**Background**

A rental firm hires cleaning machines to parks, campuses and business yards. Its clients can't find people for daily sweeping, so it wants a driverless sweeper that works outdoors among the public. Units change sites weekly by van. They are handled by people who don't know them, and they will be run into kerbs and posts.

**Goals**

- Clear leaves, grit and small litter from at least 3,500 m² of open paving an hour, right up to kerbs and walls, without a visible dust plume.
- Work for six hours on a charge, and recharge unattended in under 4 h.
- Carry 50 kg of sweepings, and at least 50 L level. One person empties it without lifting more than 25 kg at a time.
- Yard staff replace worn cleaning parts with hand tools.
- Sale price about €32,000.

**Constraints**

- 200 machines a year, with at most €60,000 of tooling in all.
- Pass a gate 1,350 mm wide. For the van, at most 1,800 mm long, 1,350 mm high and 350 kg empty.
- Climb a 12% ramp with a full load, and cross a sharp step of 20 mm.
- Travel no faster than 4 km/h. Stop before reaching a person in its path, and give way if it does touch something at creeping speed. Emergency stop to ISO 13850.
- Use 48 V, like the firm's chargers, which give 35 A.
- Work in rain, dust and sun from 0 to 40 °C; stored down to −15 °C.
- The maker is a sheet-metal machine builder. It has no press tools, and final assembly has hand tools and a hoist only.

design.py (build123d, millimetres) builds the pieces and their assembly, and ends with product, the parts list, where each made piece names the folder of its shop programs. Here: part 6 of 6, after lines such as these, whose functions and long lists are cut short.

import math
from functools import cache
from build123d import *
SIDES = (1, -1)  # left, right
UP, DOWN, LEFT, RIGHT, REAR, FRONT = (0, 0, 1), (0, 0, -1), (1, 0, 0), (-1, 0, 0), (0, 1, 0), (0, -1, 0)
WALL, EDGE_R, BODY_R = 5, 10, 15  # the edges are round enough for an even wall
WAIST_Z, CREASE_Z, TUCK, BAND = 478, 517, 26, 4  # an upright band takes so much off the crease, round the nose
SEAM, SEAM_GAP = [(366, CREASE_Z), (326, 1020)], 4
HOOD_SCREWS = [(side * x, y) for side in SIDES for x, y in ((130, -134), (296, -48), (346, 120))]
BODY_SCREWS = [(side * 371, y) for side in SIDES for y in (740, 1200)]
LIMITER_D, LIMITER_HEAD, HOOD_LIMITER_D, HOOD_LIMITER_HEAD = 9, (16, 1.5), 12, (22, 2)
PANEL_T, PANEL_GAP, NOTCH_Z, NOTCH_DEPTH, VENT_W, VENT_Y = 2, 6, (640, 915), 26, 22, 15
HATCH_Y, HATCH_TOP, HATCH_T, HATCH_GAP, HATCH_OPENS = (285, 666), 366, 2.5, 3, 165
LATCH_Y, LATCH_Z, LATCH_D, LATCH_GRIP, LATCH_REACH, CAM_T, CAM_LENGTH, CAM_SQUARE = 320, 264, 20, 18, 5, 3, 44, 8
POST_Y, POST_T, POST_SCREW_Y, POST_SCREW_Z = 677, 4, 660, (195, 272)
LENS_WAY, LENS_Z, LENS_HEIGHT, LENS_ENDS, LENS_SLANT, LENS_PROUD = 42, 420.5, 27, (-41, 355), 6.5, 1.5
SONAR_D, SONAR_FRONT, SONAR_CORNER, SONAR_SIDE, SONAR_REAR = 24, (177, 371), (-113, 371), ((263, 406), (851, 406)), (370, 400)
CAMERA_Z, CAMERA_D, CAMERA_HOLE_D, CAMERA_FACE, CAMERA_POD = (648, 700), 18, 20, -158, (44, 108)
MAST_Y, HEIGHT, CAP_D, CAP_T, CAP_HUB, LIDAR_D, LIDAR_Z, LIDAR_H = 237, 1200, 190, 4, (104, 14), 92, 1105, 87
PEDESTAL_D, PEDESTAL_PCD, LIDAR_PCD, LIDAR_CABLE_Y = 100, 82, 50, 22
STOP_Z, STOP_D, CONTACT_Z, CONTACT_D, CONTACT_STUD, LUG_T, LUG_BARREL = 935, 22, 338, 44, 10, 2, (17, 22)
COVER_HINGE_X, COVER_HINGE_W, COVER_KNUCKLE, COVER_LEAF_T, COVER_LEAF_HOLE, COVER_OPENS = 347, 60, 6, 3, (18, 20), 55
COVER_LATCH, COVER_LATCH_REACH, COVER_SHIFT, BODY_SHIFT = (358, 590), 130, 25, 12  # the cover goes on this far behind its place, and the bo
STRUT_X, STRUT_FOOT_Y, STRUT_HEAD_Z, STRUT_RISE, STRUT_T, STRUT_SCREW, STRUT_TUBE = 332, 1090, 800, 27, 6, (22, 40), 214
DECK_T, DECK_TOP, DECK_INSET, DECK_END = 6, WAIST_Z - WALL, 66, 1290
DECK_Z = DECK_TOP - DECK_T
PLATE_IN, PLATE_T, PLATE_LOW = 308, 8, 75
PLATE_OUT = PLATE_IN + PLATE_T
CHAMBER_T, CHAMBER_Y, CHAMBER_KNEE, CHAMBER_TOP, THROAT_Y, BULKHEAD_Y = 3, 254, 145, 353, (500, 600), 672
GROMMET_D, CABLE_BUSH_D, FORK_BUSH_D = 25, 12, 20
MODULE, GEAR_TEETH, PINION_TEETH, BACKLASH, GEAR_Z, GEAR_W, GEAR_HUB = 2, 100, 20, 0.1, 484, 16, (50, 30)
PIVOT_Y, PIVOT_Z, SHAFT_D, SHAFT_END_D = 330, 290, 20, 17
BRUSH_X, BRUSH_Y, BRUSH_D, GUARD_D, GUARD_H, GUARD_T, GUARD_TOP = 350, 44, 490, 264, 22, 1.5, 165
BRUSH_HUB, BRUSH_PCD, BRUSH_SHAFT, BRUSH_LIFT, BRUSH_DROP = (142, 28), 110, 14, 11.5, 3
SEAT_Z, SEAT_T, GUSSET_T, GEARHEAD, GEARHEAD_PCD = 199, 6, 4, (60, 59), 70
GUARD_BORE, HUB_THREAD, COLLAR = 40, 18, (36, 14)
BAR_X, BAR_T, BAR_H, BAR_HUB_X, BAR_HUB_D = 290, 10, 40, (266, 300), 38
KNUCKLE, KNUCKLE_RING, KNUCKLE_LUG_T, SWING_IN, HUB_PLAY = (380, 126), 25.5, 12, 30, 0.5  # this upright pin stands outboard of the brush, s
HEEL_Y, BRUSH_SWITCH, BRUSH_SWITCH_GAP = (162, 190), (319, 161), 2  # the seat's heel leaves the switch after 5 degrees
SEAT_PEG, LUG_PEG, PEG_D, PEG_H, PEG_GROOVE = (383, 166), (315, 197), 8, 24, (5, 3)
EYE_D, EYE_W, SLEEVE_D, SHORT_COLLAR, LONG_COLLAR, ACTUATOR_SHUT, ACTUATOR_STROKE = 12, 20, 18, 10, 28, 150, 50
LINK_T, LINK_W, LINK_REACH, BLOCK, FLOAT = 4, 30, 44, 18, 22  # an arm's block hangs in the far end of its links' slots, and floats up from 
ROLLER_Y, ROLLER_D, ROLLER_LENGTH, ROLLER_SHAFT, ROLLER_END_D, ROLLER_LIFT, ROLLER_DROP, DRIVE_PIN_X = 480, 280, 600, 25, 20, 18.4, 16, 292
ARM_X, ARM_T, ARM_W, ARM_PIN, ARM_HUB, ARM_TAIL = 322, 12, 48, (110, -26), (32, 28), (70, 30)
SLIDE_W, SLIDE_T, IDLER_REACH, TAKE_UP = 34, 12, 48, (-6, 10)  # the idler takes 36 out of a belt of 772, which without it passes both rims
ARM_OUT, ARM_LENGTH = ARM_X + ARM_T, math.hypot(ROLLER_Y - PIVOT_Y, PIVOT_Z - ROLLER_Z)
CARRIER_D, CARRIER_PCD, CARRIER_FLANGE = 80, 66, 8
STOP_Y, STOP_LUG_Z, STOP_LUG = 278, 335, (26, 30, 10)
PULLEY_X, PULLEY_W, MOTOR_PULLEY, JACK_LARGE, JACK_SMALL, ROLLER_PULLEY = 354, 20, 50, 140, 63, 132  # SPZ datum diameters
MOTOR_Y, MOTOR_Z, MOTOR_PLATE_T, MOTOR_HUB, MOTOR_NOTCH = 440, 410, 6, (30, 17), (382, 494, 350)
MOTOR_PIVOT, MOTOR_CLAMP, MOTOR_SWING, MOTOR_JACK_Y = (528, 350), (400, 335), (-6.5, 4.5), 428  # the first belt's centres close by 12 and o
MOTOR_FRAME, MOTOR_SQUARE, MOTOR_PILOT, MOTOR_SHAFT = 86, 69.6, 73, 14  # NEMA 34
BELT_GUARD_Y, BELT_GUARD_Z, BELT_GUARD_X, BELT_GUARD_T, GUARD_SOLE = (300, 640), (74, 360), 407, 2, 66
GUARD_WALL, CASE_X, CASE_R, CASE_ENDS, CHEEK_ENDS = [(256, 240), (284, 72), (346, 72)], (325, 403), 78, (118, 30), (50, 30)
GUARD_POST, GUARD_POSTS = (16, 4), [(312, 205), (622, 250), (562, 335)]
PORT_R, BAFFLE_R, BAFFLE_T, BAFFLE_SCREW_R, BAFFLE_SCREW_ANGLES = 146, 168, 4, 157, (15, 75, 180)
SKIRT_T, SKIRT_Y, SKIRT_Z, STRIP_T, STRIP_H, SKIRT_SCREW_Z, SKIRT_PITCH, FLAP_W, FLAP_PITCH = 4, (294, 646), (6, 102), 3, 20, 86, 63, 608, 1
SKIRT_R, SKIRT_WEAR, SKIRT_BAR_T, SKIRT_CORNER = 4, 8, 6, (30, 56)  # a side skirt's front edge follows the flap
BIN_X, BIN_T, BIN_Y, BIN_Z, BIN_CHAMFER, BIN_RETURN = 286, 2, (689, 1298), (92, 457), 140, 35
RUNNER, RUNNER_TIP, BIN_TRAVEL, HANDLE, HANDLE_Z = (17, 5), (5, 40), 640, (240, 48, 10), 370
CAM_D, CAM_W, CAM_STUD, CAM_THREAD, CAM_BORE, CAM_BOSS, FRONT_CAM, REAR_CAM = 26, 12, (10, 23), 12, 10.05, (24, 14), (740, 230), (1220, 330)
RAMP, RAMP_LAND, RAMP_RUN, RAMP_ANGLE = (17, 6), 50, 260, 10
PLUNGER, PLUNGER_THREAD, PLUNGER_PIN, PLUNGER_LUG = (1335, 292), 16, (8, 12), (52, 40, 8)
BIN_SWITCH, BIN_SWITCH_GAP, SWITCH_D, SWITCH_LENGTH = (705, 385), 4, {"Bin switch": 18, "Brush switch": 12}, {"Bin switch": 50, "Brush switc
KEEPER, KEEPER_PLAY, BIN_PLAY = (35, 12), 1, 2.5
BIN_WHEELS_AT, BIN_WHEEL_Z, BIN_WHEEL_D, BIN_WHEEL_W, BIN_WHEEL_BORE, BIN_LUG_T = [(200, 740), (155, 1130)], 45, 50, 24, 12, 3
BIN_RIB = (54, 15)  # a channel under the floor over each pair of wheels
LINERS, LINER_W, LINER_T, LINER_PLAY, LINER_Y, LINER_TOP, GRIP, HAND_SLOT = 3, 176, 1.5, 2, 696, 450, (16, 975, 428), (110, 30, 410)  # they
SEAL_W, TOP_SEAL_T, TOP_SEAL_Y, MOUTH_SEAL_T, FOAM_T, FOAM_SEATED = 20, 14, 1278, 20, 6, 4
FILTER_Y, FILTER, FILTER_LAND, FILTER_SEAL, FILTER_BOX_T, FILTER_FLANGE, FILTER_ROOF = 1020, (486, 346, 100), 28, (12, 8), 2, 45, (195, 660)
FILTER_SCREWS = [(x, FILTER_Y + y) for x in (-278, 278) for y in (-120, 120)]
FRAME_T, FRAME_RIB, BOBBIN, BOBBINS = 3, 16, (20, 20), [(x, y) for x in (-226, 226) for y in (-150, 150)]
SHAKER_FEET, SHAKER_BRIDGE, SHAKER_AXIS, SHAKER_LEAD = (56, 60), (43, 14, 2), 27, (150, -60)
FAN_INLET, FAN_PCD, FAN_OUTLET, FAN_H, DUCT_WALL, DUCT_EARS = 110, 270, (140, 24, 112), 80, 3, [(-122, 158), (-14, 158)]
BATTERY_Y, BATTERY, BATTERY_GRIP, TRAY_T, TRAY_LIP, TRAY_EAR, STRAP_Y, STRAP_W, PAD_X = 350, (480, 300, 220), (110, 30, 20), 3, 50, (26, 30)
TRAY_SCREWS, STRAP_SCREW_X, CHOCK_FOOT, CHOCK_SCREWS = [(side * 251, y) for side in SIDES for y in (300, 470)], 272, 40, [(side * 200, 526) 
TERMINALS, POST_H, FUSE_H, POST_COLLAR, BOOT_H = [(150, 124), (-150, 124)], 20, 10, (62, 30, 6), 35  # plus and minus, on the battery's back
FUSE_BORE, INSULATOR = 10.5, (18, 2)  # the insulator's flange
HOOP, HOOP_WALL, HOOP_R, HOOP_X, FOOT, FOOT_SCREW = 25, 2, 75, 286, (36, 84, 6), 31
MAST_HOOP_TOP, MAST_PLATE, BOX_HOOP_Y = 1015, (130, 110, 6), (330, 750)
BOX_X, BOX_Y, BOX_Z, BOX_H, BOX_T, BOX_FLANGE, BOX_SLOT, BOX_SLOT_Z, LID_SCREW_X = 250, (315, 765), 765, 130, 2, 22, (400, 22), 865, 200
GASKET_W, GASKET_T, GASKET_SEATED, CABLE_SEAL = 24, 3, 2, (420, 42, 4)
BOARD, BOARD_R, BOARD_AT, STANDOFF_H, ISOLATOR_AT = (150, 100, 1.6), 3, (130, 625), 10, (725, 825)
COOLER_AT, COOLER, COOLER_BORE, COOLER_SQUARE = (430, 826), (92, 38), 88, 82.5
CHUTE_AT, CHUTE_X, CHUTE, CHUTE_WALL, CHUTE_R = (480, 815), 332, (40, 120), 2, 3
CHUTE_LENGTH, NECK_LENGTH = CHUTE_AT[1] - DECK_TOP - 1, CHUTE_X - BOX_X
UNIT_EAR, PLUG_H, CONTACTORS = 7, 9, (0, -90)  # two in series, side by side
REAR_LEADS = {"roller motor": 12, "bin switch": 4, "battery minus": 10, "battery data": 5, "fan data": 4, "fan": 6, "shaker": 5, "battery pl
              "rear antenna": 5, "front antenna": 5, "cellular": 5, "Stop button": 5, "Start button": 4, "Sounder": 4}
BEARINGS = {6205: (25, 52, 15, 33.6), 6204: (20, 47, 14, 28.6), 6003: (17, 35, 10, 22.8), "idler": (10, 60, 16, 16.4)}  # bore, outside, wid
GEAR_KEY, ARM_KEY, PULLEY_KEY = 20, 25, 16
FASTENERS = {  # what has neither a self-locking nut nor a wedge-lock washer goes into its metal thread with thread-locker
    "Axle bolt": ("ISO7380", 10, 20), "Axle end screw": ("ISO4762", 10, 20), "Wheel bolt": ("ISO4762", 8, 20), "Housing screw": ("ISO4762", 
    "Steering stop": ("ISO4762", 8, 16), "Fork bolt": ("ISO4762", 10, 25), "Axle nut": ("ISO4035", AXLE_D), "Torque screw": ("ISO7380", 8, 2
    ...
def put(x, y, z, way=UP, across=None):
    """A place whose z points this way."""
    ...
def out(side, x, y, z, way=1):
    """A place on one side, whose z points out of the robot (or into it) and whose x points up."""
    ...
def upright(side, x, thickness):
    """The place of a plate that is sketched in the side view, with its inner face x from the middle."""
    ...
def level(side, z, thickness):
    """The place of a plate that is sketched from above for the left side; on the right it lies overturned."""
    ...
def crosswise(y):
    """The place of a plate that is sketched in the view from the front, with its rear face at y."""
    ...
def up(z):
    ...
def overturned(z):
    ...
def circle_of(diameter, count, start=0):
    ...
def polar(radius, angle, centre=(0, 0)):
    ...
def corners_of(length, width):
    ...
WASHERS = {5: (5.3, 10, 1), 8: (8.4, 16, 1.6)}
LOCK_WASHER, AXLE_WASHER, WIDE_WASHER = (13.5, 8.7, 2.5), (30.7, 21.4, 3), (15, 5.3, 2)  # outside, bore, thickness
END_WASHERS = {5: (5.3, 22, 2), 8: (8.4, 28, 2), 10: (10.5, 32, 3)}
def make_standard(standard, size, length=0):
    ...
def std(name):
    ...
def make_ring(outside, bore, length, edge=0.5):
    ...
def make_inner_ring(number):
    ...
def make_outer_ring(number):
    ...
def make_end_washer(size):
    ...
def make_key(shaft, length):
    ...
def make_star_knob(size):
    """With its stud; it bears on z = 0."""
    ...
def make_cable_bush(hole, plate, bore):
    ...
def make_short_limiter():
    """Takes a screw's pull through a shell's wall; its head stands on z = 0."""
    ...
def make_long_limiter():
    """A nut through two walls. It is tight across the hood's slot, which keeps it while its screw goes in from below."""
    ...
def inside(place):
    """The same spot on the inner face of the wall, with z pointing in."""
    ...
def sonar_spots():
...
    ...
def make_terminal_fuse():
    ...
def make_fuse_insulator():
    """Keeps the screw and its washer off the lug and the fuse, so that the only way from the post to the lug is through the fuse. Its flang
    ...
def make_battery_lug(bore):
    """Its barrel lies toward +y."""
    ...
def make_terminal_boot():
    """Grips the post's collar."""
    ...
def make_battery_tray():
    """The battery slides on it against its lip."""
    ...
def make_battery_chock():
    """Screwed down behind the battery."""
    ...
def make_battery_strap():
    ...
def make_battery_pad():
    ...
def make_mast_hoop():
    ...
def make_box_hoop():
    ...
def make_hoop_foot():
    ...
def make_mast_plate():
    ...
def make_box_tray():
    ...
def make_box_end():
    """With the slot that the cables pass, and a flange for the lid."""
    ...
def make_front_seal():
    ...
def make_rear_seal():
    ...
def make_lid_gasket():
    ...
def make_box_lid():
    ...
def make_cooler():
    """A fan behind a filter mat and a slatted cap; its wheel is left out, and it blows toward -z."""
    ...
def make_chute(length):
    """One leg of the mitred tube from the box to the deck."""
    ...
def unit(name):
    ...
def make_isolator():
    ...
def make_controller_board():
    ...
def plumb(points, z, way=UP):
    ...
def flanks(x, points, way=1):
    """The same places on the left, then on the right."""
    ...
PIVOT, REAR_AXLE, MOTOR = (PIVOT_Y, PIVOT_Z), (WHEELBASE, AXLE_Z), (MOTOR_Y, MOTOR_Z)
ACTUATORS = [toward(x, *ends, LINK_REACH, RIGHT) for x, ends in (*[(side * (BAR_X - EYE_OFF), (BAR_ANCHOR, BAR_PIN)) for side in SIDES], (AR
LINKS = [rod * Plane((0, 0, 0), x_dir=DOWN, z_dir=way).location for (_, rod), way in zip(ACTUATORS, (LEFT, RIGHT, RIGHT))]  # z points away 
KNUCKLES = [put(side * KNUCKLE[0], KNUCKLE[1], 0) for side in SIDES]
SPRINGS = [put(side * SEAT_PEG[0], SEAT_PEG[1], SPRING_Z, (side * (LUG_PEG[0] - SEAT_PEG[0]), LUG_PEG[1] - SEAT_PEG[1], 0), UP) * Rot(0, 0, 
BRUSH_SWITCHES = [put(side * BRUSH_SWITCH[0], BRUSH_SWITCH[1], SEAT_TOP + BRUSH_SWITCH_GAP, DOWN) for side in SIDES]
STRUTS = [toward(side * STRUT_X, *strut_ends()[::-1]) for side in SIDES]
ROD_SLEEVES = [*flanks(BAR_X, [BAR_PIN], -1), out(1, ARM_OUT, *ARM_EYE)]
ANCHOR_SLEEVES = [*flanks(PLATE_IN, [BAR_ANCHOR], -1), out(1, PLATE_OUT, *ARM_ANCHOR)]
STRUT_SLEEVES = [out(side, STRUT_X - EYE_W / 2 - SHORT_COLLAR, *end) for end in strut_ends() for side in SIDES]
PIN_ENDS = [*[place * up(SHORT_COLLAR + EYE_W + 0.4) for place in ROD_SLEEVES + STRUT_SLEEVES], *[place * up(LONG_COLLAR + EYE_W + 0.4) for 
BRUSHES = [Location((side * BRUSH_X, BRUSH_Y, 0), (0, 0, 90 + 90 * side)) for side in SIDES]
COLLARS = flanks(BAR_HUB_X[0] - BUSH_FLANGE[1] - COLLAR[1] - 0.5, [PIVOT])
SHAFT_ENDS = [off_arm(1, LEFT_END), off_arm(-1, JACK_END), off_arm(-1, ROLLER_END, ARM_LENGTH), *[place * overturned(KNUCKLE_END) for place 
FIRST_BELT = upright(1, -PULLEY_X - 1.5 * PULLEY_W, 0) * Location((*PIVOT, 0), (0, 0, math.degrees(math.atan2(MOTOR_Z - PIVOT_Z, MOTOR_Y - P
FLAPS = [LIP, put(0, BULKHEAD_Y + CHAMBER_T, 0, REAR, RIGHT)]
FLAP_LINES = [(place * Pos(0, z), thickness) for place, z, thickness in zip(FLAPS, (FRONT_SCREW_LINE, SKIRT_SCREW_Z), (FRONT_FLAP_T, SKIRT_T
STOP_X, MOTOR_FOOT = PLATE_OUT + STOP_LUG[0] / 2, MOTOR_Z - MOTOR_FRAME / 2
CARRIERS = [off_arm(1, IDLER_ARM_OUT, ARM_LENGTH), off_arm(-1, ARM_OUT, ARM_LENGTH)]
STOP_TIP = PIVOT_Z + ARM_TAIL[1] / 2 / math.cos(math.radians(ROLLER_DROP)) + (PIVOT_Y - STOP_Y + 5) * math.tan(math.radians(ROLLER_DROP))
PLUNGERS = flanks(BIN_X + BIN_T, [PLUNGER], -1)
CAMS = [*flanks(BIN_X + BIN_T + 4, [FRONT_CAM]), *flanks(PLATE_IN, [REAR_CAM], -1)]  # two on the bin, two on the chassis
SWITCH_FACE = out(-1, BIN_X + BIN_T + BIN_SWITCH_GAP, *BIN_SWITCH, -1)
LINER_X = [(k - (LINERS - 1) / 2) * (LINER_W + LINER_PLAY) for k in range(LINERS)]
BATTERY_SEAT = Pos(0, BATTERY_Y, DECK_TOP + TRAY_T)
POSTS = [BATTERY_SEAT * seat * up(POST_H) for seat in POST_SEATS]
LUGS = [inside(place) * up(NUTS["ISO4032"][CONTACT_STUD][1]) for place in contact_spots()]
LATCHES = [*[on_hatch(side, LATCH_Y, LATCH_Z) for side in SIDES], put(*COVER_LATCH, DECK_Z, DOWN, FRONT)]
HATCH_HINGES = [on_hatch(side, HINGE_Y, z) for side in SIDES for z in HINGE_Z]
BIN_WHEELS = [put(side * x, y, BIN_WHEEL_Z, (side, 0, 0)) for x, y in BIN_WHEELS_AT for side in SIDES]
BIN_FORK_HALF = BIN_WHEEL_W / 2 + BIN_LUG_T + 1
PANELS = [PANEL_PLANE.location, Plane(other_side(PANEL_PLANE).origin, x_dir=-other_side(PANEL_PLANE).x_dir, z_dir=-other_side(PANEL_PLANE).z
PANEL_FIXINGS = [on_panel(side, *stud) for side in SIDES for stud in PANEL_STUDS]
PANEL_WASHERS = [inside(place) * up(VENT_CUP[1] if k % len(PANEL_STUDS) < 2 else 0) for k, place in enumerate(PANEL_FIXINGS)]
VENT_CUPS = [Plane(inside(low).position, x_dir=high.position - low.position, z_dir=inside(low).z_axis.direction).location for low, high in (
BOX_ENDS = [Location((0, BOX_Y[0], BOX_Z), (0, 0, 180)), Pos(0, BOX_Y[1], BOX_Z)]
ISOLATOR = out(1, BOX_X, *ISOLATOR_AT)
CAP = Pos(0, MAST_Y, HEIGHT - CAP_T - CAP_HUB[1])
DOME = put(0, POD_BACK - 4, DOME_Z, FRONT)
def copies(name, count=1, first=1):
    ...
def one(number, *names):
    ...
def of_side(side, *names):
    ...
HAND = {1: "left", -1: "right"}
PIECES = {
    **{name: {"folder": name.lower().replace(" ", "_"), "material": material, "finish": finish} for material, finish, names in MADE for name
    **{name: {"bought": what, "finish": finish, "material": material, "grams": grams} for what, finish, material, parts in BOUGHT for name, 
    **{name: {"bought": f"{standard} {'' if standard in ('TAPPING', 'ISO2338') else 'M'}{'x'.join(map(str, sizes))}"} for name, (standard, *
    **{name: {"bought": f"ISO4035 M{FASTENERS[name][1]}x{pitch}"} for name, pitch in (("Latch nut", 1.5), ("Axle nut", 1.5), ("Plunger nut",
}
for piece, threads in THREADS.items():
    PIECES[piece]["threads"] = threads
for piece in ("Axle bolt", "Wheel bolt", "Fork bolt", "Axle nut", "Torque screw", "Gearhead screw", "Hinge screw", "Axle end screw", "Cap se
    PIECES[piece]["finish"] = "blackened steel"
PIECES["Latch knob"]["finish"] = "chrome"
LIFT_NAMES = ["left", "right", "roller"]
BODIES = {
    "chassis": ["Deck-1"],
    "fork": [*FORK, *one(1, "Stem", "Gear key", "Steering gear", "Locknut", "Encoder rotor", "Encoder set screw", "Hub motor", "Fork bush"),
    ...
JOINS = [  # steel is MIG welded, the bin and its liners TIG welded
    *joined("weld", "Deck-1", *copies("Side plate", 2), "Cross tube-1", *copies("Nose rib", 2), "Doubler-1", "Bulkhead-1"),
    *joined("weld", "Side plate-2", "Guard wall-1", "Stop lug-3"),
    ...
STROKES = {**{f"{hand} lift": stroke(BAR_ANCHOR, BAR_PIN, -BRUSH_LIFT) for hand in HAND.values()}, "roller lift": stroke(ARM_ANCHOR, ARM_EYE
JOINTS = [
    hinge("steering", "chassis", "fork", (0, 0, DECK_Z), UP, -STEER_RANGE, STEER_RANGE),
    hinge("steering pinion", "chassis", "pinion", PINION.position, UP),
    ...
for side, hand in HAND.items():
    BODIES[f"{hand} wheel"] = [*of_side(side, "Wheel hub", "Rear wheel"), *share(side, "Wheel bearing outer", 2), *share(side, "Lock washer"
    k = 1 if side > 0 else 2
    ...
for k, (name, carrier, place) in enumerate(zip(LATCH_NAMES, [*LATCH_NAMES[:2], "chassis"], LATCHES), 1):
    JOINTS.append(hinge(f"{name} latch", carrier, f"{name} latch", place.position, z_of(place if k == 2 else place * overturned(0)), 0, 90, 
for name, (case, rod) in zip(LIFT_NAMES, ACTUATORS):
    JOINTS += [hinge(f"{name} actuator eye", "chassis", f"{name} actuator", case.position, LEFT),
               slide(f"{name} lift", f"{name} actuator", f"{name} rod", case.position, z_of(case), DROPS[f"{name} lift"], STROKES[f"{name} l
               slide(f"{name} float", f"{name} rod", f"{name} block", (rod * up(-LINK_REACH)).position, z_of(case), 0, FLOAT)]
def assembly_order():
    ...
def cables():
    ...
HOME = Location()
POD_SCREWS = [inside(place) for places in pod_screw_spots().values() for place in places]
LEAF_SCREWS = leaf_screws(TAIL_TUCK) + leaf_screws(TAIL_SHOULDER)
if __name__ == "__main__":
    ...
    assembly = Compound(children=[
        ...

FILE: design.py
        *[place * make_bar_hub() for place in flanks(BAR_HUB_X[0], [PIVOT]) + [place * up(SEAT_Z) for place in KNUCKLES]],  # Bar hub
        *[level(side, KNUCKLE_Z, KNUCKLE_LUG_T) * make_knuckle_lug() for side in SIDES],  # Knuckle lug
        *[place * up(KNUCKLE_END) * make_knuckle_pin() for place in KNUCKLES],  # Knuckle pin
        *[put(side * x, y, z, way) * make_spring_peg() for (x, y), z, way in ((SEAT_PEG, SEAT_TOP, UP), (LUG_PEG, KNUCKLE_Z, DOWN)) for side in SIDES],  # Spring peg
        *[place * make_arm_spring() for place in SPRINGS],  # Arm spring
        *[place * make_round_switch("Brush switch") for place in BRUSH_SWITCHES],  # Brush switch
        *[put(side * BRUSH_SWITCH[0], BRUSH_SWITCH[1], z, way) * std("Brush switch nut") for side in SIDES for z, way in ((KNUCKLE_Z, DOWN), (KNUCKLE_Z + KNUCKLE_LUG_T, UP))],  # Brush switch nut
        *[out(side, x, *PIVOT, way) * make_bush() for side in SIDES for x, way in zip(BAR_HUB_X, (-1, 1))],  # Bush
        *[level(side, SEAT_Z, SEAT_T) * make_motor_seat() for side in SIDES],  # Motor seat
        *[upright(side, BAR_X, BAR_T) * make_seat_web() for side in SIDES],  # Seat web
        *[put(side * (BAR_X + BAR_T), BRUSH_Y + way * (GEARHEAD[0] / 2 + 4), SEAT_TOP, (0, -side, 0), (side, 0, 0)) * make_seat_gusset() for side in SIDES for way in SIDES],  # Seat gusset
        *[place * up(SEAT_TOP) * make_brush_motor() for place in BRUSHES],  # Brush motor
        *[place * up(GUARD_TOP + BRUSH_HUB[1]) * make_brush_shaft() for place in BRUSHES],  # Brush shaft
        *[place * Pos(x, y, SEAT_TOP + GEARHEAD[1]) * std("Gearhead screw") for place in BRUSHES for x, y in circle_of(GEARHEAD_PCD, 4, 45)],  # Gearhead screw
        *[place * up(GUARD_TOP) * make_brush_hub() for place in BRUSHES],  # Brush hub
        *[place * put(-BRUSH_SHAFT / 2 - 16, 0, GUARD_TOP + BRUSH_HUB[1] / 2, RIGHT) * std("Hub set screw") for place in BRUSHES],  # Hub set screw
        *[place * up(GUARD_TOP) * make_brush_guard() for place in BRUSHES],  # Brush guard
        *[place * brush for brush in [make_side_brush()] for place in BRUSHES],  # Side brush
        *[place * hole * std("Brush washer") for place in BRUSHES for hole in plumb(circle_of(BRUSH_PCD, 3), BRUSH_BLOCK_Z, DOWN)],  # Brush washer
        *[place * hole * std("Brush bolt") for place in BRUSHES for hole in plumb(circle_of(BRUSH_PCD, 3), BRUSH_BLOCK_Z - WASHERS[8][2], DOWN)],  # Brush bolt
        *[case * make_actuator_case() for case, _ in ACTUATORS],  # Actuator
        *[rod * make_actuator_rod() for _, rod in ACTUATORS],  # Actuator rod
        *[place * up(z) * make_lift_link() for place in LINKS for z in (-EYE_W / 2, EYE_W / 2 - LINK_T)],  # Lift link
        *[place * Pos(LINK_REACH, 0) * make_slide_block() for place in LINKS],  # Slide block
        *[place * overturned(-EYE_W / 2) * std("Link screw") for place in LINKS],  # Link screw
        *[place * up(EYE_W / 2) * std("Link nut") for place in LINKS],  # Link nut
        *[place * make_pin_sleeve(SHORT_COLLAR) for place in ROD_SLEEVES + STRUT_SLEEVES],  # Short sleeve
        *[place * make_pin_sleeve(LONG_COLLAR) for place in ANCHOR_SLEEVES],  # Long sleeve
        *[place * std("Pin washer") for place in PIN_ENDS],  # Pin washer
        *[place * up(WASHERS[8][2]) * std("Rod pin") for place in PIN_ENDS[:3]],  # Rod pin
        *[place * up(WASHERS[8][2]) * std("Strut pin") for place in PIN_ENDS[3:7]],  # Strut pin
        *[place * overturned(-STRUT_T) * std("Strut nut") for place in STRUT_SLEEVES],  # Strut nut
        *[place * up(WASHERS[8][2]) * std("Anchor pin") for place in PIN_ENDS[7:]],  # Anchor pin

        *[place * make_bush() for place in flanks(PLATE_OUT, [PIVOT]) + [knuckle * end for knuckle in KNUCKLES for end in (overturned(SEAT_Z), up(HUB_TOP))]],  # Bush
        on_arm(0) * make_cross_shaft(),  # Cross shaft-1
        *[place * make_set_collar() for place in COLLARS],  # Set collar
        *[place * put(SHAFT_D / 2 + 8, 0, COLLAR[1] / 2, LEFT) * std("Collar set screw") for place in COLLARS],  # Collar set screw
        *[on_arm(side * ARM_KEY_X) * make_key(SHAFT_END_D, ARM_KEY) for side in SIDES],  # Arm key
        *[off_arm(side, ARM_X) * make_arm_hub() for side in SIDES],  # Arm hub
        on_arm(-ARM_OUT) * make_roller_arm(),  # Roller arm-1
        on_arm(ARM_X) * make_lift_lever(),  # Lift lever-1
        on_arm(ARM_OUT) * make_idler_arm(),  # Idler arm-1
        on_arm(IDLER_ARM_OUT, *KNOB_AT) * make_star_knob(8),  # Arm knob-1
        off_arm(-1, CASE_X[0], ARM_LENGTH) * make_belt_case(),  # Belt case-1
        off_arm(-1, ARM_OUT + CARRIER_FLANGE, ARM_LENGTH) * make_case_cheek(),  # Case cheek-1
        *[place * make_bearing_carrier() for place in CARRIERS],  # Bearing carrier
        *[place * Pos(x, y, CARRIER_FLANGE + cheek) * std("Carrier screw") for place, cheek in zip(CARRIERS, (0, BELT_GUARD_T)) for x, y in circle_of(CARRIER_PCD, 4, 45)],  # Carrier screw
        *[place * make_inner_ring(6204) for place in CARRIERS],  # Roller bearing inner
        *[place * make_outer_ring(6204) for place in CARRIERS],  # Roller bearing outer
        on_arm(0, ARM_LENGTH) * make_roller_shaft(),  # Roller shaft-1
        on_arm(-DRIVE_PIN_X, ARM_LENGTH - 25) * Rot(0, 90, 0) * std("Drive pin"),  # Drive pin-1
        on_arm(0, ARM_LENGTH) * make_roller_brush(),  # Roller brush-1
        on_arm(ROLLER_LENGTH / 2 + 0.5, ARM_LENGTH) * make_roller_sleeve(),  # Roller sleeve-1
        off_arm(-1, BEARING_END, ARM_LENGTH) * make_pulley_spacer(),  # Pulley spacer-1
        on_arm(-PULLEY_X - PULLEY_W / 2, ARM_LENGTH) * make_key(ROLLER_END_D, PULLEY_KEY),  # Pulley key-1
        off_arm(-1, PULLEY_X, ARM_LENGTH) * make_pulley(ROLLER_PULLEY, ROLLER_END_D),  # Roller pulley-1
        *[place * make_jack_spacer() for place in (off_arm(1, HUB_END), off_arm(-1, PULLEY_X + BEARINGS[6003][2]))],  # Jack spacer
        off_arm(-1, HUB_END) * make_hub_spacer(),  # Hub spacer-1
        off_arm(-1, PULLEY_X) * make_jack_pulley(),  # Jack pulley-1
        *[off_arm(-1, x) * make_inner_ring(6003) for x in (PULLEY_X, JACK_END - BEARINGS[6003][2])],  # Jack bearing inner
        *[off_arm(-1, x) * make_outer_ring(6003) for x in (PULLEY_X, JACK_END - BEARINGS[6003][2])],  # Jack bearing outer
        *[place * make_end_washer(8) for place in SHAFT_ENDS],  # Shaft end washer
        *[place * up(END_WASHERS[8][2] + LOCK_WASHER[2]) * std("Shaft end screw") for place in SHAFT_ENDS],  # Shaft end screw
        on_slide(ARM_OUT) * make_idler_slide(),  # Idler slide-1
        on_slide(ARM_OUT + SLIDE_T) * std("Slide washer"),  # Slide washer-1
        on_slide(ARM_OUT + SLIDE_T + WASHERS[8][2]) * std("Slide screw"),  # Slide screw-1
        on_slide(ARM_OUT + SLIDE_T, IDLER_REACH) * make_idler_spacer(),  # Idler spacer-1
        on_slide(IDLER_X, IDLER_REACH) * make_inner_ring("idler"),  # Idler inner-1
        on_slide(IDLER_X, IDLER_REACH) * make_outer_ring("idler"),  # Idler outer-1
        on_slide(IDLER_X + IDLER_W, IDLER_REACH) * std("Idler bolt"),  # Idler bolt-1
        on_arm(-PULLEY_X - PULLEY_W / 2) * make_belt(JACK_SMALL, ROLLER_PULLEY, ARM_LENGTH, polar(IDLER_REACH, 90 + math.degrees(BELT_SPLAY), ARM_PIN)),  # Roller belt-1
        FIRST_BELT * make_belt(JACK_LARGE, MOTOR_PULLEY, math.dist(PIVOT, MOTOR)),  # Motor belt-1
        put(-PULLEY_X, *MOTOR, LEFT) * make_roller_motor(),  # Roller motor-1
        put(MOTOR_HUB[1] - ROLLER_END, *MOTOR, LEFT) * make_roller_motor_shaft(),  # Roller motor shaft-1
        *[out(-1, PULLEY_X + MOTOR_PLATE_T, *MOTOR) * Pos(x, y) * std("Motor screw") for x, y in MOTOR_SCREWS],  # Motor screw
        put(-JACK_END, *MOTOR, LEFT) * make_pulley(MOTOR_PULLEY, MOTOR_SHAFT, MOTOR_HUB),  # Motor pulley-1
        out(-1, JACK_END, *MOTOR) * make_end_washer(5),  # Motor end washer-1
        out(-1, JACK_END + END_WASHERS[5][2], *MOTOR) * std("Motor end screw"),  # Motor end screw-1
        *[out(-1, PLATE_OUT, *post) * make_guard_post() for post in GUARD_POSTS],  # Guard post
        upright(-1, BELT_GUARD_X, BELT_GUARD_T) * make_belt_guard(),  # Belt guard-1
        *[out(-1, BELT_GUARD_X + BELT_GUARD_T, *post) * std("Guard screw") for post in GUARD_POSTS],  # Guard screw
        *[Pos(side * STOP_X, STOP_Y, STOP_TIP + FASTENERS["Stop screw"][2]) * std("Stop screw") for side in SIDES],  # Stop screw
        put(-STOP_X, MOTOR_JACK_Y, MOTOR_FOOT - FASTENERS["Stop screw"][2], DOWN) * std("Stop screw"),  # Stop screw-3
        *[Pos(side * STOP_X, STOP_Y, STOP_LUG_Z + STOP_LUG[2]) * std("Stop nut") for side in SIDES],  # Stop nut
        put(-STOP_X, MOTOR_JACK_Y, STOP_LUG_Z, DOWN) * std("Stop nut"),  # Stop nut-3
        *[upright(side, PLATE_OUT, BAFFLE_T) * make_baffle() for side in SIDES],  # Baffle
        *[out(-1, PLATE_OUT + BAFFLE_T, *point) * std("Baffle screw") for point in BAFFLE_SCREWS],  # Baffle screw
        *[out(1, PLATE_OUT + BAFFLE_T, *point) * make_star_knob(6) for point in BAFFLE_SCREWS],  # Small knob
        *[upright(side, PLATE_OUT - SKIRT_T, SKIRT_T) * make_side_skirt() for side in SIDES],  # Side skirt
        *[upright(side, PLATE_OUT - SKIRT_T - SKIRT_BAR_T, SKIRT_BAR_T) * make_skirt_strip() for side in SIDES],  # Skirt strip
        FLAPS[0] * make_front_flap(),  # Front flap-1
        FLAPS[1] * make_flap(),  # Flap-1
        *[place * up(rubber) * make_flap_strip() for place, rubber in FLAP_LINES],  # Flap strip
        *[place * std("Skirt screw") for place in flanks(PLATE_OUT + BAFFLE_T, [(y, SKIRT_SCREW_Z) for y in SKIRT_SCREWS])],  # Skirt screw
        *[place * Pos(x, 0, rubber + STRIP_T) * std("Flap screw") for place, rubber in FLAP_LINES for x in FLAP_SCREWS],  # Flap screw
        *[place * Pos(x, 0) * overturned(-CHAMBER_T) * std("Flap nut") for place, _ in FLAP_LINES for x in FLAP_SCREWS],  # Flap nut

        HOME * make_bin_tub(),  # Bin tub-1
        *[upright(side, BIN_X, BIN_T) * make_bin_side() for side in SIDES],  # Bin side
        crosswise(BIN_Y[0] + BIN_T) * make_bin_front(),  # Bin front-1
        *[Pos(side * (BIN_X + BIN_T), BULKHEAD_Y + CHAMBER_T) * level(side, RUNNER_Z, RUNNER[1]) * make_bin_runner() for side in SIDES],  # Bin runner
        *[Pos(side * (BIN_X + BIN_T + RAMP[0] / 2), REAR_CAM[0]) * overturned(REAR_CAM[1] + CAM_D / 2) * make_ramp() for side in SIDES],  # Bin ramp
        *[place * up(-CAM_BOSS[1]) * make_cam_boss() for place in CAMS[:2]],  # Cam boss
        *[place * make_cam_stud() for place in CAMS],  # Cam stud
        *[place * up(0.7) * make_cam_roller() for place in CAMS],  # Cam roller
        *[place * overturned(-PLATE_T) * make_cam_spacer() for place in CAMS[2:]],  # Cam spacer
        *[place * overturned(-CAM_BOSS[1]) * std("Cam nut") for place in CAMS],  # Cam nut
        Pos(0, BIN_BACK, HANDLE_Z) * make_bin_handle(),  # Bin handle-1
        *[level(side, PLUNGER[1] - KEEPER[1] / 4, KEEPER[1]) * make_keeper() for side in SIDES],  # Keeper
        *[upright(side, BIN_X - PLUNGER_LUG[2], PLUNGER_LUG[2]) * make_plunger_lug() for side in SIDES],  # Plunger lug
        *[place * make_plunger_body() for place in PLUNGERS],  # Plunger
        *[place * make_plunger_pin() for place in PLUNGERS],  # Plunger pin
        *[place * up(BIN_T + PLUNGER_LUG[2]) * std("Plunger nut") for place in PLUNGERS],  # Plunger nut
        SWITCH_FACE * make_round_switch("Bin switch"),  # Bin switch-1
        *[out(-1, x, *BIN_SWITCH, way) * make_standard("panel nut", SWITCH_D["Bin switch"]) for x, way in ((PLATE_IN, -1), (PLATE_OUT, 1))],  # Bin switch nut
        *[Pos(0, y, BIN_Z[0] - BIN_RIB[1]) * make_bin_rib() for _, y in BIN_WHEELS_AT],  # Bin rib
        *[place * up(z) * make_bin_lug() for place in BIN_WHEELS for z in (-BIN_FORK_HALF, BIN_FORK_HALF - BIN_LUG_T)],  # Bin lug
        *[place * make_bin_wheel() for place in BIN_WHEELS],  # Bin wheel
        *[place * up(BIN_LUG_T - BIN_FORK_HALF) * make_bin_sleeve() for place in BIN_WHEELS],  # Bin sleeve
        *[place * overturned(-BIN_FORK_HALF) * std("Bin axle") for place in BIN_WHEELS],  # Bin axle
        *[place * up(BIN_FORK_HALF) * std("Bin axle nut") for place in BIN_WHEELS],  # Bin axle nut
        *[Pos(x, 0) * make_liner() for x in LINER_X],  # Liner

        *[Pos(x, 0) * upright(side, LINER_W / 2 - LINER_T, LINER_T) * make_liner_side() for x in LINER_X for side in SIDES],  # Liner side
        *[put(x, *GRIP[1:], LEFT) * make_liner_grip() for x in LINER_X],  # Liner grip
        put(0, BULKHEAD_Y + CHAMBER_T, sum(MOUTH_SEAL_Z) / 2, REAR) * make_mouth_seal(),  # Mouth seal-1
        Pos(0, TOP_SEAL_Y, DECK_Z) * make_top_seal(),  # Top seal-1
        *[Location((side * (PLATE_IN - SEAL_W / 2 - 1), (TOP_SEAL_Y - SEAL_W / 2 + BULKHEAD_Y + CHAMBER_T + MOUTH_SEAL_T) / 2, DECK_Z), (0, 0, 90)) * make_side_seal() for side in SIDES],  # Side seal
        Pos(0, FILTER_Y, DECK_TOP) * make_filter_seal(),  # Filter seal-1
        Pos(0, FILTER_Y, FILTER_Z) * make_filter(),  # Filter-1
        Pos(0, FILTER_Y, FRAME_Z) * make_shaker_frame(),  # Shaker frame-1
        Pos(0, FILTER_Y, FRAME_Z + FRAME_T) * make_shaker_bridge(),  # Shaker bridge-1
        *[Pos(x, FILTER_Y + y, FRAME_Z) * std("Bobbin stud") for x, y in BOBBINS],  # Bobbin stud
        *[Pos(x, FILTER_Y + y, FRAME_Z + FRAME_T) * make_bobbin() for x, y in BOBBINS],  # Bobbin
        *[Pos(x, FILTER_Y + y, SHOULDER + FILTER_BOX_T) * std("Bobbin screw") for x, y in BOBBINS],  # Bobbin screw
        Pos(0, FILTER_Y, DECK_TOP) * make_filter_box(),  # Filter box-1
        *[put(0, FILTER_Y + way * (FILTER[1] / 2 + 2), DECK_TOP, (0, way, 0), (-way, 0, 0)) * make_filter_end() for way in SIDES],  # Filter box end
        *[place * make_star_knob(6) for place in plumb(FILTER_SCREWS, DECK_TOP + FILTER_BOX_T)],  # Small knob
        Pos(SHAKER_LEAD[0], FILTER_Y + SHAKER_LEAD[1], FILTER_TOP - FILTER_BOX_T) * make_cable_bush(CABLE_BUSH_D, FILTER_BOX_T, REAR_LEADS["shaker"]),  # Roof bush-1
        Pos(0, FILTER_Y, FILTER_TOP) * make_fan_case(),  # Fan-1
        Pos(0, FILTER_Y, FILTER_TOP) * make_fan_wheel(),  # Fan wheel-1
        HOME * make_duct(),  # Duct-1
        DUCT_END * overturned(FOAM_SEATED) * make_duct_seal(),  # Duct seal-1
        *[Pos(x, FILTER_Y + y, FILTER_TOP + DUCT_WALL) * std("Fan screw") for x, y in FAN_SCREWS],  # Fan screw
        Pos(0, FILTER_Y, SHAKER_Z) * make_shaker_case(),  # Shaker-1
        put(0, FILTER_Y, SHAKER_Z + SHAKER_AXIS, REAR) * make_shaker_rotor(),  # Shaker rotor-1
        *[Pos(x, FILTER_Y + y, SHAKER_Z + 6) * std("Shaker screw") for x, y in corners_of(*SHAKER_FEET)],  # Shaker screw
        *[Pos(0, FILTER_Y) * place * std("Fan nut") for place in plumb(FAN_SCREWS, FILTER_TOP - FILTER_BOX_T, DOWN) + plumb(corners_of(*SHAKER_FEET), SHAKER_Z - SHAKER_BRIDGE[2], DOWN)],  # Fan nut

        Pos(0, BATTERY_Y, DECK_TOP) * make_battery_tray(),  # Battery tray-1
        Pos(0, BATTERY_Y, DECK_TOP) * make_battery_chock(),  # Battery chock-1
        *[place * std("Tray screw") for place in plumb(TRAY_SCREWS + CHOCK_SCREWS, DECK_TOP + TRAY_T)],  # Tray screw
        BATTERY_SEAT * make_battery(),  # Battery-1
        POSTS[0] * up(-FUSE_H) * make_terminal_fuse(),  # Terminal fuse-1
        POSTS[0] * make_battery_lug(FUSE_BORE),  # Fuse lug-1
        POSTS[1] * make_battery_lug(8.4),  # Battery lug-1
        POSTS[0] * up(LUG_T) * make_fuse_insulator(),  # Fuse insulator-1
        POSTS[0] * up(LUG_T + INSULATOR[1]) * std("Plus washer"),  # Plus washer-1
        POSTS[0] * up(LUG_T + INSULATOR[1] + WASHERS[8][2]) * std("Plus screw"),  # Plus screw-1
        POSTS[1] * up(LUG_T) * std("Minus screw"),  # Minus screw-1
        *[place * up(-POST_H) * make_terminal_boot() for place in POSTS],  # Terminal boot
        Pos(0, STRAP_Y, DECK_TOP) * make_battery_strap(),  # Battery strap-1
        *[Pos(side * PAD_X, STRAP_Y, BATTERY_TOP + FOAM_SEATED) * make_battery_pad() for side in SIDES],  # Battery pad
        *[place * std("Strap screw") for place in plumb(STRAP_SCREWS, DECK_TOP + TRAY_T)],  # Strap screw
        *[place * make_hoop_foot() for place in plumb(FEET, DECK_TOP)],  # Hoop foot
        *[place * std("Foot screw") for place in plumb(FOOT_SCREWS, DECK_TOP + FOOT[2])],  # Foot screw
        Pos(0, MAST_Y, DECK_TOP + FOOT[2]) * make_mast_hoop(),  # Mast hoop-1
        Pos(0, MAST_Y, MAST_HOOP_TOP) * make_mast_plate(),  # Mast plate-1
        Pos(0, MAST_Y + LIDAR_CABLE_Y, MAST_HOOP_TOP) * make_cable_bush(CABLE_BUSH_D, MAST_PLATE[2], 7),  # Cable bush-1
        *[Pos(0, y, DECK_TOP + FOOT[2]) * make_box_hoop() for y in BOX_HOOP_Y],  # Box hoop
        up(BOX_Z) * make_box_tray(),  # Box tray-1
        *[place * make_box_end() for place in BOX_ENDS],  # Box end
        BOX_ENDS[0] * put(0, BOX_T, BOX_SLOT_Z - BOX_Z, REAR) * make_front_seal(),  # Front cable seal-1
        BOX_ENDS[1] * put(0, BOX_T, BOX_SLOT_Z - BOX_Z, REAR) * make_rear_seal(),  # Rear cable seal-1
        Pos(0, BOX_MIDDLE, BOX_Z + BOX_H + GASKET_SEATED) * make_box_lid(),  # Box lid-1
        Pos(0, BOX_MIDDLE, BOX_Z + BOX_H + GASKET_SEATED - GASKET_T) * make_lid_gasket(),  # Lid gasket-1
        *[place * std("Lid screw") for place in plumb(LID_SCREWS, BOX_Z + BOX_H + GASKET_SEATED + BOX_T)],  # Lid screw
        *[place * std("Box nut") for place in plumb(LID_SCREWS, BOX_Z + BOX_H - BOX_T, DOWN) + plumb(UNIT_SCREWS, BOX_Z, DOWN) + [seat * overturned(-BOX_T) for seat in COOLER_SCREWS]],  # Box nut
        COOLER_SEAT * make_cooler(),  # Cooling fan-1
        *[place * up(COOLER[1]) * std("Cooler screw") for place in COOLER_SCREWS],  # Cooler screw
        CHUTE_SEAT * make_chute(NECK_LENGTH),  # Chute neck-1
        Pos(CHUTE_X, CHUTE_AT[0], CHUTE_AT[1] - CHUTE_LENGTH) * make_chute(CHUTE_LENGTH),  # Chute-1
        unit("Traction drive"),  # Traction drive-1
        unit("Steering drive"),  # Steering drive-1
        unit("Brush drive"),  # Brush drive-1
        unit("Roller drive"),  # Roller drive-1
        unit("Computer"),  # Computer-1
        unit("Power converter"),  # Power converter-1
        unit("Logic converter"),  # Logic converter-1
        unit("Safety relay"),  # Safety relay-1
        unit("Receiver"),  # Receiver-1
        *[Pos(step, 0) * unit("Contactor") for step in CONTACTORS],  # Contactor
        unit("Fuse box"),  # Fuse box-1
        unit("Router"),  # Router-1
        *[place * std("Unit screw") for place in plumb(UNIT_SCREWS, BOX_FLOOR + 2)],  # Unit screw
        *[place * std("Standoff") for place in plumb(BOARD_SCREWS, BOX_Z)],  # Standoff
        Pos(*BOARD_AT, BOX_Z + STANDOFF_H) * make_controller_board(),  # Controller board-1
        *[place * std("Board screw") for place in plumb(BOARD_SCREWS, BOX_Z + STANDOFF_H + BOARD[2])],  # Board screw
        ISOLATOR * make_isolator(),  # Isolator-1
        *[place * make_standard("panel nut", STOP_D) for place in (ISOLATOR * overturned(-BOX_T), *map(inside, roof_spots()[2:]))],  # Switch nut

        Pos(0, MAST_Y, MAST_HOOP_TOP + MAST_PLATE[2]) * make_pedestal(),  # Pedestal-1
        *[Pos(0, MAST_Y) * place * std("Pedestal screw") for place in plumb(circle_of(PEDESTAL_PCD, 4, 45), MAST_HOOP_TOP, DOWN)],  # Pedestal screw
        Pos(0, MAST_Y, LIDAR_Z) * make_roof_lidar(),  # Roof lidar-1
        *[Pos(0, MAST_Y) * place * std("Lidar screw") for place in plumb(LIDAR_SCREWS, LIDAR_Z - 10, DOWN)],  # Lidar screw
        CAP * make_lidar_cap(),  # Lidar cap-1
        *[CAP * place * std("Cap set screw") for place in cap_screws()],  # Cap set screw

        HOME * make_lower_body(),  # Lower body-1
        *[place * make_short_limiter() for place in plumb(BODY_SCREWS, WAIST_Z) + [place * overturned(-WALL) for place in STRUT_SCREWS[4:]]],  # Short limiter
        *[place * std("Body screw") for place in plumb(BODY_SCREWS, WAIST_Z + LIMITER_HEAD[1])],  # Body screw
        HOME * make_lens(1),  # Left lens-1
        HOME * make_lens(-1),  # Right lens-1
        *[Location((0, 0, LENS_Z), (0, 90 - 90 * side, 0)) * make_led_strip() for side in SIDES],  # LED strip
        *[place * make_sonar() for place in sonar_spots()],  # Sonar
        *[place * make_contact() for place in contact_spots()],  # Charging contact
        *[inside(place) * std("Contact nut") for place in contact_spots()],  # Contact nut
        *[place * make_cable_lug() for place in LUGS],  # Cable lug
        *[place * up(LUG_T) * std("Lug nut") for place in LUGS],  # Lug nut
        hatch_plane(1).location * up(-HATCH_T) * make_hatch(),  # Hatch-1
        hatch_plane(-1).location * make_hatch(),  # Hatch-2
        *[place * make_hatch_hinge(False) for place in HATCH_HINGES],  # Hatch hinge
        *[place * make_hatch_hinge(True) for place in HATCH_HINGES],  # Hatch hinge leaf
        Pos(PLATE_OUT, 0) * make_hinge_post(1),  # Left hinge post-1
        Pos(-PLATE_OUT, 0) * make_hinge_post(-1),  # Right hinge post-1
        *[place * std("Post screw") for place in flanks(PLATE_OUT + POST_T, POST_SCREWS)],  # Post screw
        *[place * make_latch_housing(LATCH_REACH) for place in LATCHES[:2]],  # Latch
        *[place * make_latch_knob(LATCH_REACH) for place in LATCHES[:2]],  # Latch knob
        LATCHES[2] * make_latch_housing(COVER_LATCH_REACH),  # Cover latch-1
        LATCHES[2] * make_latch_knob(COVER_LATCH_REACH),  # Cover knob-1
        *[place * overturned(-sheet) * std("Latch nut") for place, sheet in zip(LATCHES, (HATCH_T, HATCH_T, DECK_T))],  # Latch nut
        *[place * up(-LATCH_GRIP - CAM_T) * make_latch_cam() for place in LATCHES],  # Latch cam
        *[place * overturned(-LATCH_GRIP - CAM_T) * std("Cam washer") for place in LATCHES],  # Cam washer
        *[place * overturned(-LATCH_GRIP - CAM_T - WASHERS[5][2]) * std("Cam screw") for place in LATCHES],  # Cam screw

        HOME * make_hood(),  # Hood-1
        SEAM_PLANE.location * up(-SEAM_GAP / 2) * make_seam_seal(),  # Seam seal-1
        *[place * make_long_limiter() for place in plumb(HOOD_SCREWS, WAIST_Z + WALL)],  # Long limiter
        *[place * std("Hood screw") for place in plumb(HOOD_SCREWS, DECK_Z, DOWN)],  # Hood screw
        HOME * make_dome_pod(),  # Dome pod-1
        DOME * make_dome_lidar(),  # Dome lidar-1
        *[DOME * Pos(x, y) * overturned(-4) * std("Dome screw") for x, y in circle_of(48, 3, 90)],  # Dome screw
        HOME * make_camera_pod(),  # Camera pod-1
        *[put(0, CAMERA_FACE, z, FRONT) * make_camera(CAMERA_D, CAMERA_D + 3) for z in CAMERA_Z],  # Front camera
        *[place * make_camera(SONAR_D, SONAR_D + 6) for place in cheek_camera_spots()],  # Side camera
        HOME * make_plinth(),  # Plinth-1
        *[place * std("Pod screw") for place in POD_SCREWS],  # Pod screw

        HOME * make_rear_cover(),  # Rear cover-1
        *[place * make_side_panel() for place in PANELS],  # Side panel
        *[place * overturned(PANEL_T) * std("Panel stud") for place in PANEL_FIXINGS],  # Panel stud
        *[place * make_vent_cup() for place in VENT_CUPS],  # Vent cup
        *[place * make_ring(*WIDE_WASHER, 0) for place in (*PANEL_WASHERS, *map(inside, LEAF_SCREWS))],  # Wide washer
        *[place * up(WIDE_WASHER[2]) * std("Panel nut") for place in PANEL_WASHERS],  # Panel nut
        *[place * make_antenna() for place in roof_spots()[:2]],  # Antenna
        *[inside(place) * std("Antenna nut") for place in roof_spots()[:2]],  # Antenna nut
        roof_spots()[2] * make_stop_button(),  # Stop button-1
        roof_spots()[3] * make_key_switch(),  # Key switch-1
        roof_spots()[4] * make_start_button(),  # Start button-1
        roof_spots()[5] * make_sounder(),  # Sounder-1
        roof_spots()[6] * make_charging_socket(),  # Charging socket-1
        *[place * make_cover_leaf(True) for place in leaf_places(TAIL_TUCK)],  # Cover hinge leaf
        *[place * make_cover_leaf(False) for place in leaf_places(TAIL_SHOULDER)],  # Cover hinge
        *[place * up(COVER_LEAF_T) * std("Hinge screw") for place in LEAF_SCREWS],  # Hinge screw
        *[inside(place) * up(WIDE_WASHER[2]) * std("Hinge nut") for place in LEAF_SCREWS],  # Hinge nut
        *[place * make_strut_foot() for place in STRUT_FEET],  # Strut foot
        *[place * overturned(-(DECK_T if k < 4 else WALL + LIMITER_HEAD[1])) * std("Strut foot screw") for k, place in enumerate(STRUT_SCREWS)],  # Strut foot screw
        *[head * make_strut_tube() for head, _ in STRUTS],  # Gas strut
        *[foot * make_strut_rod() for _, foot in STRUTS],  # Strut rod
    ])

    product = {
        "name": "Rosiwit autonomous outdoor sweeper",
        "yearly": 200,
        "pieces": PIECES,
        "bodies": BODIES,
        "joins": JOINS,
        "joints": JOINTS,
        "loops": [*[{"between": [f"{name} block", arm], "at": list((rod * up(-LINK_REACH)).position), "axis": LEFT} for name, (_, rod), arm in zip(LIFT_NAMES, ACTUATORS, ("left bar", "right bar", "roller arms"))],
                  *[{"between": [f"{hand} strut rod", "chassis"], "at": list(foot.position), "axis": LEFT} for hand, (_, foot) in zip(HAND.values(), STRUTS)]],
        "followers": [{"joint": f"{name} float", "between": [f"Slide block-{k}", f"Lift link-{2 * k}"], "toward": -1} for k, name in enumerate(LIFT_NAMES, 1)],
        "springs": [{"copy": f"Arm spring-{k}", "from": [f"{hand} seat", list(place.position)], "to": [f"{hand} bar", list((place * up(SPRING_FITTED)).position)]} for k, (hand, place) in enumerate(zip(HAND.values(), SPRINGS), 1)],
        "stops": [{"joint": f"{hand} knuckle", "at": at, "between": of_side(side, "Motor seat", "Brush bar")} for side, hand in HAND.items() for at in (0, SWING_IN)],
        "couples": [{"follows": "steering pinion", "drive": "steering", "ratio": -GEAR_TEETH / PINION_TEETH, "between": ["Pinion-1", "Steering gear-1"]},
                    {"follows": "jack", "drive": "roller", "between": ["Jack pulley-1", "Roller pulley-1"], "belt": "Roller belt-1"},
                    {"follows": "roller rotor", "drive": "jack", "between": ["Motor pulley-1", "Jack pulley-1"], "belt": "Motor belt-1"}],
        "drives": [
            {"joint": "steering", "by": ["Steering servo-1", "Servo shaft-1"], "rated": 60, "peak": 150, "speed": 60},
            {"joint": "traction", "by": ["Hub motor-1", "Front wheel-1"], "rated": 85, "peak": 190, "speed": 450, "brake": True},
            {"joint": "roller", "by": ["Roller motor-1", "Roller motor shaft-1"], "rated": 14, "peak": 35, "speed": 3000},
            *[{"joint": f"{hand} brush", "by": of_side(side, "Brush motor", "Brush shaft"), "rated": 7, "peak": 14, "speed": 600} for side, hand in HAND.items()],
            *[{"joint": f"{name} lift", "by": one(k, "Actuator", "Actuator rod"), "rated": 1000, "peak": 1200, "speed": 10, "brake": True} for k, name in enumerate(LIFT_NAMES, 1)],
            {"joint": "fan", "by": ["Fan-1", "Fan wheel-1"], "rated": 0.4, "peak": 0.8, "speed": 18000},
            {"joint": "shaker", "by": ["Shaker-1", "Shaker rotor-1"], "rated": 0.08, "peak": 0.2, "speed": 18000}],
        "tools": [{"on": "Bin tub-1", "at": [0, sum(BIN_Y) / 2, BIN_Z[0] + BIN_T], "payload_kg": 50}],
        "rolls": {"along": FRONT, "wheels": [["traction", "Front wheel-1"], ["left wheel", "Rear wheel-1"], ["right wheel", "Rear wheel-2"]], "driven_by": "traction"},
        "digs": ["Roller brush-1", *copies("Side brush", 2)],
        "carries": [{"on": ["Bin tub-1"], "newtons": 500}],
        # Rails. 48 V: battery, 100 A, through its terminal fuse (100 A), 25 mm2 and the isolator to the fuse box (80 A) and its minus bar. All loads at their ratings draw 55 A, and the drives are limited to 150 A together.
        # Two contactors in series, 150 A each, feed the branch fuses of the drives and the fan; each branch is a two-core cable.
        # 24 V 15 A: power converter, for the controller (11 A at most), the safety controller and the box's cooling fan. 12 V 10 A: logic converter.
        # Hub motor, its encoder and brake: traction drive, 25 A (60 for 10 s), 4 mm2. Steering servo and stem encoder: steering drive, 10 A (20 peak), 1.5 mm2 and a signal lead.
        # Roller motor: roller drive, 25 A (60 for 10 s), 4 mm2. Brush motors: brush drive, 8 A each, 1 mm2. Fan: its own controller, 4 A, 1 mm2, on CAN; the computer stops it before a shake, in transit and on wet ground.
        # Actuators and their potentiometers: the controller's three bridges, 2.9 A each, 0.75 mm2. Shaker, lights and sonars: the controller's outputs.
        # Lidars, cameras, receiver, router and sounder: computer, 12 V. Antennas: receiver, and the rear one's second lead the router.
        # The key switch wakes the battery, which reports its charge on CAN. Its charging port (35 A, 10 mm2) lets no current out, so the contacts are dead off the dock.
        # A charger's voltage, at the contacts or at the hand socket (15 A, 2.5 mm2), wakes that port without the computer, however flat the battery is.
        # The stop button, the safety edge, a brush that is pushed in, an open hatch or the bin being out trips the safety controller. It takes the torque off all four drives, drops both contactors
        # and the supply of the actuators and the shaker, and the hub motor's brake closes. Only the start button resets it, and only if both mirror contacts have closed.
        # The computer watches the way ahead and behind with the lidars and sonars, and holds two channels of the safety controller closed while it is free: 0.6 m ahead at 1 m/s, where the robot stops in 0.3 m.
        # Near an obstacle, and in reverse, the robot creeps at 0.25 m/s and stops in 21 mm, which the safety edge and the brushes' knuckles give.
        "cables": cables(),  # without their plugs and the ties that hold them to the frame
        "order": assembly_order(),
        "show": [{"move": STROKES, "seconds": 0.8},
                 {"move": dict.fromkeys(STROKES, 0), "seconds": 0.8},
                 {"move": {"traction": 360, "left brush": 1080, "right brush": 1080, "roller": 1440, "fan": 2160}, "seconds": 2.5, "steady": True},
                 {"move": {"steering": 60, "left brush": 1440, "right brush": 1440, "roller": 1800}, "seconds": 0.8},
                 {"move": {"steering": -60, "left brush": 1800, "right brush": 1800, "roller": 2160, "shaker": 1080}, "seconds": 1.1}],
        "spec": {"size": [1200, 1600, HEIGHT], "grams": 350000, "volts": 48, "run_hours": 6},
    }
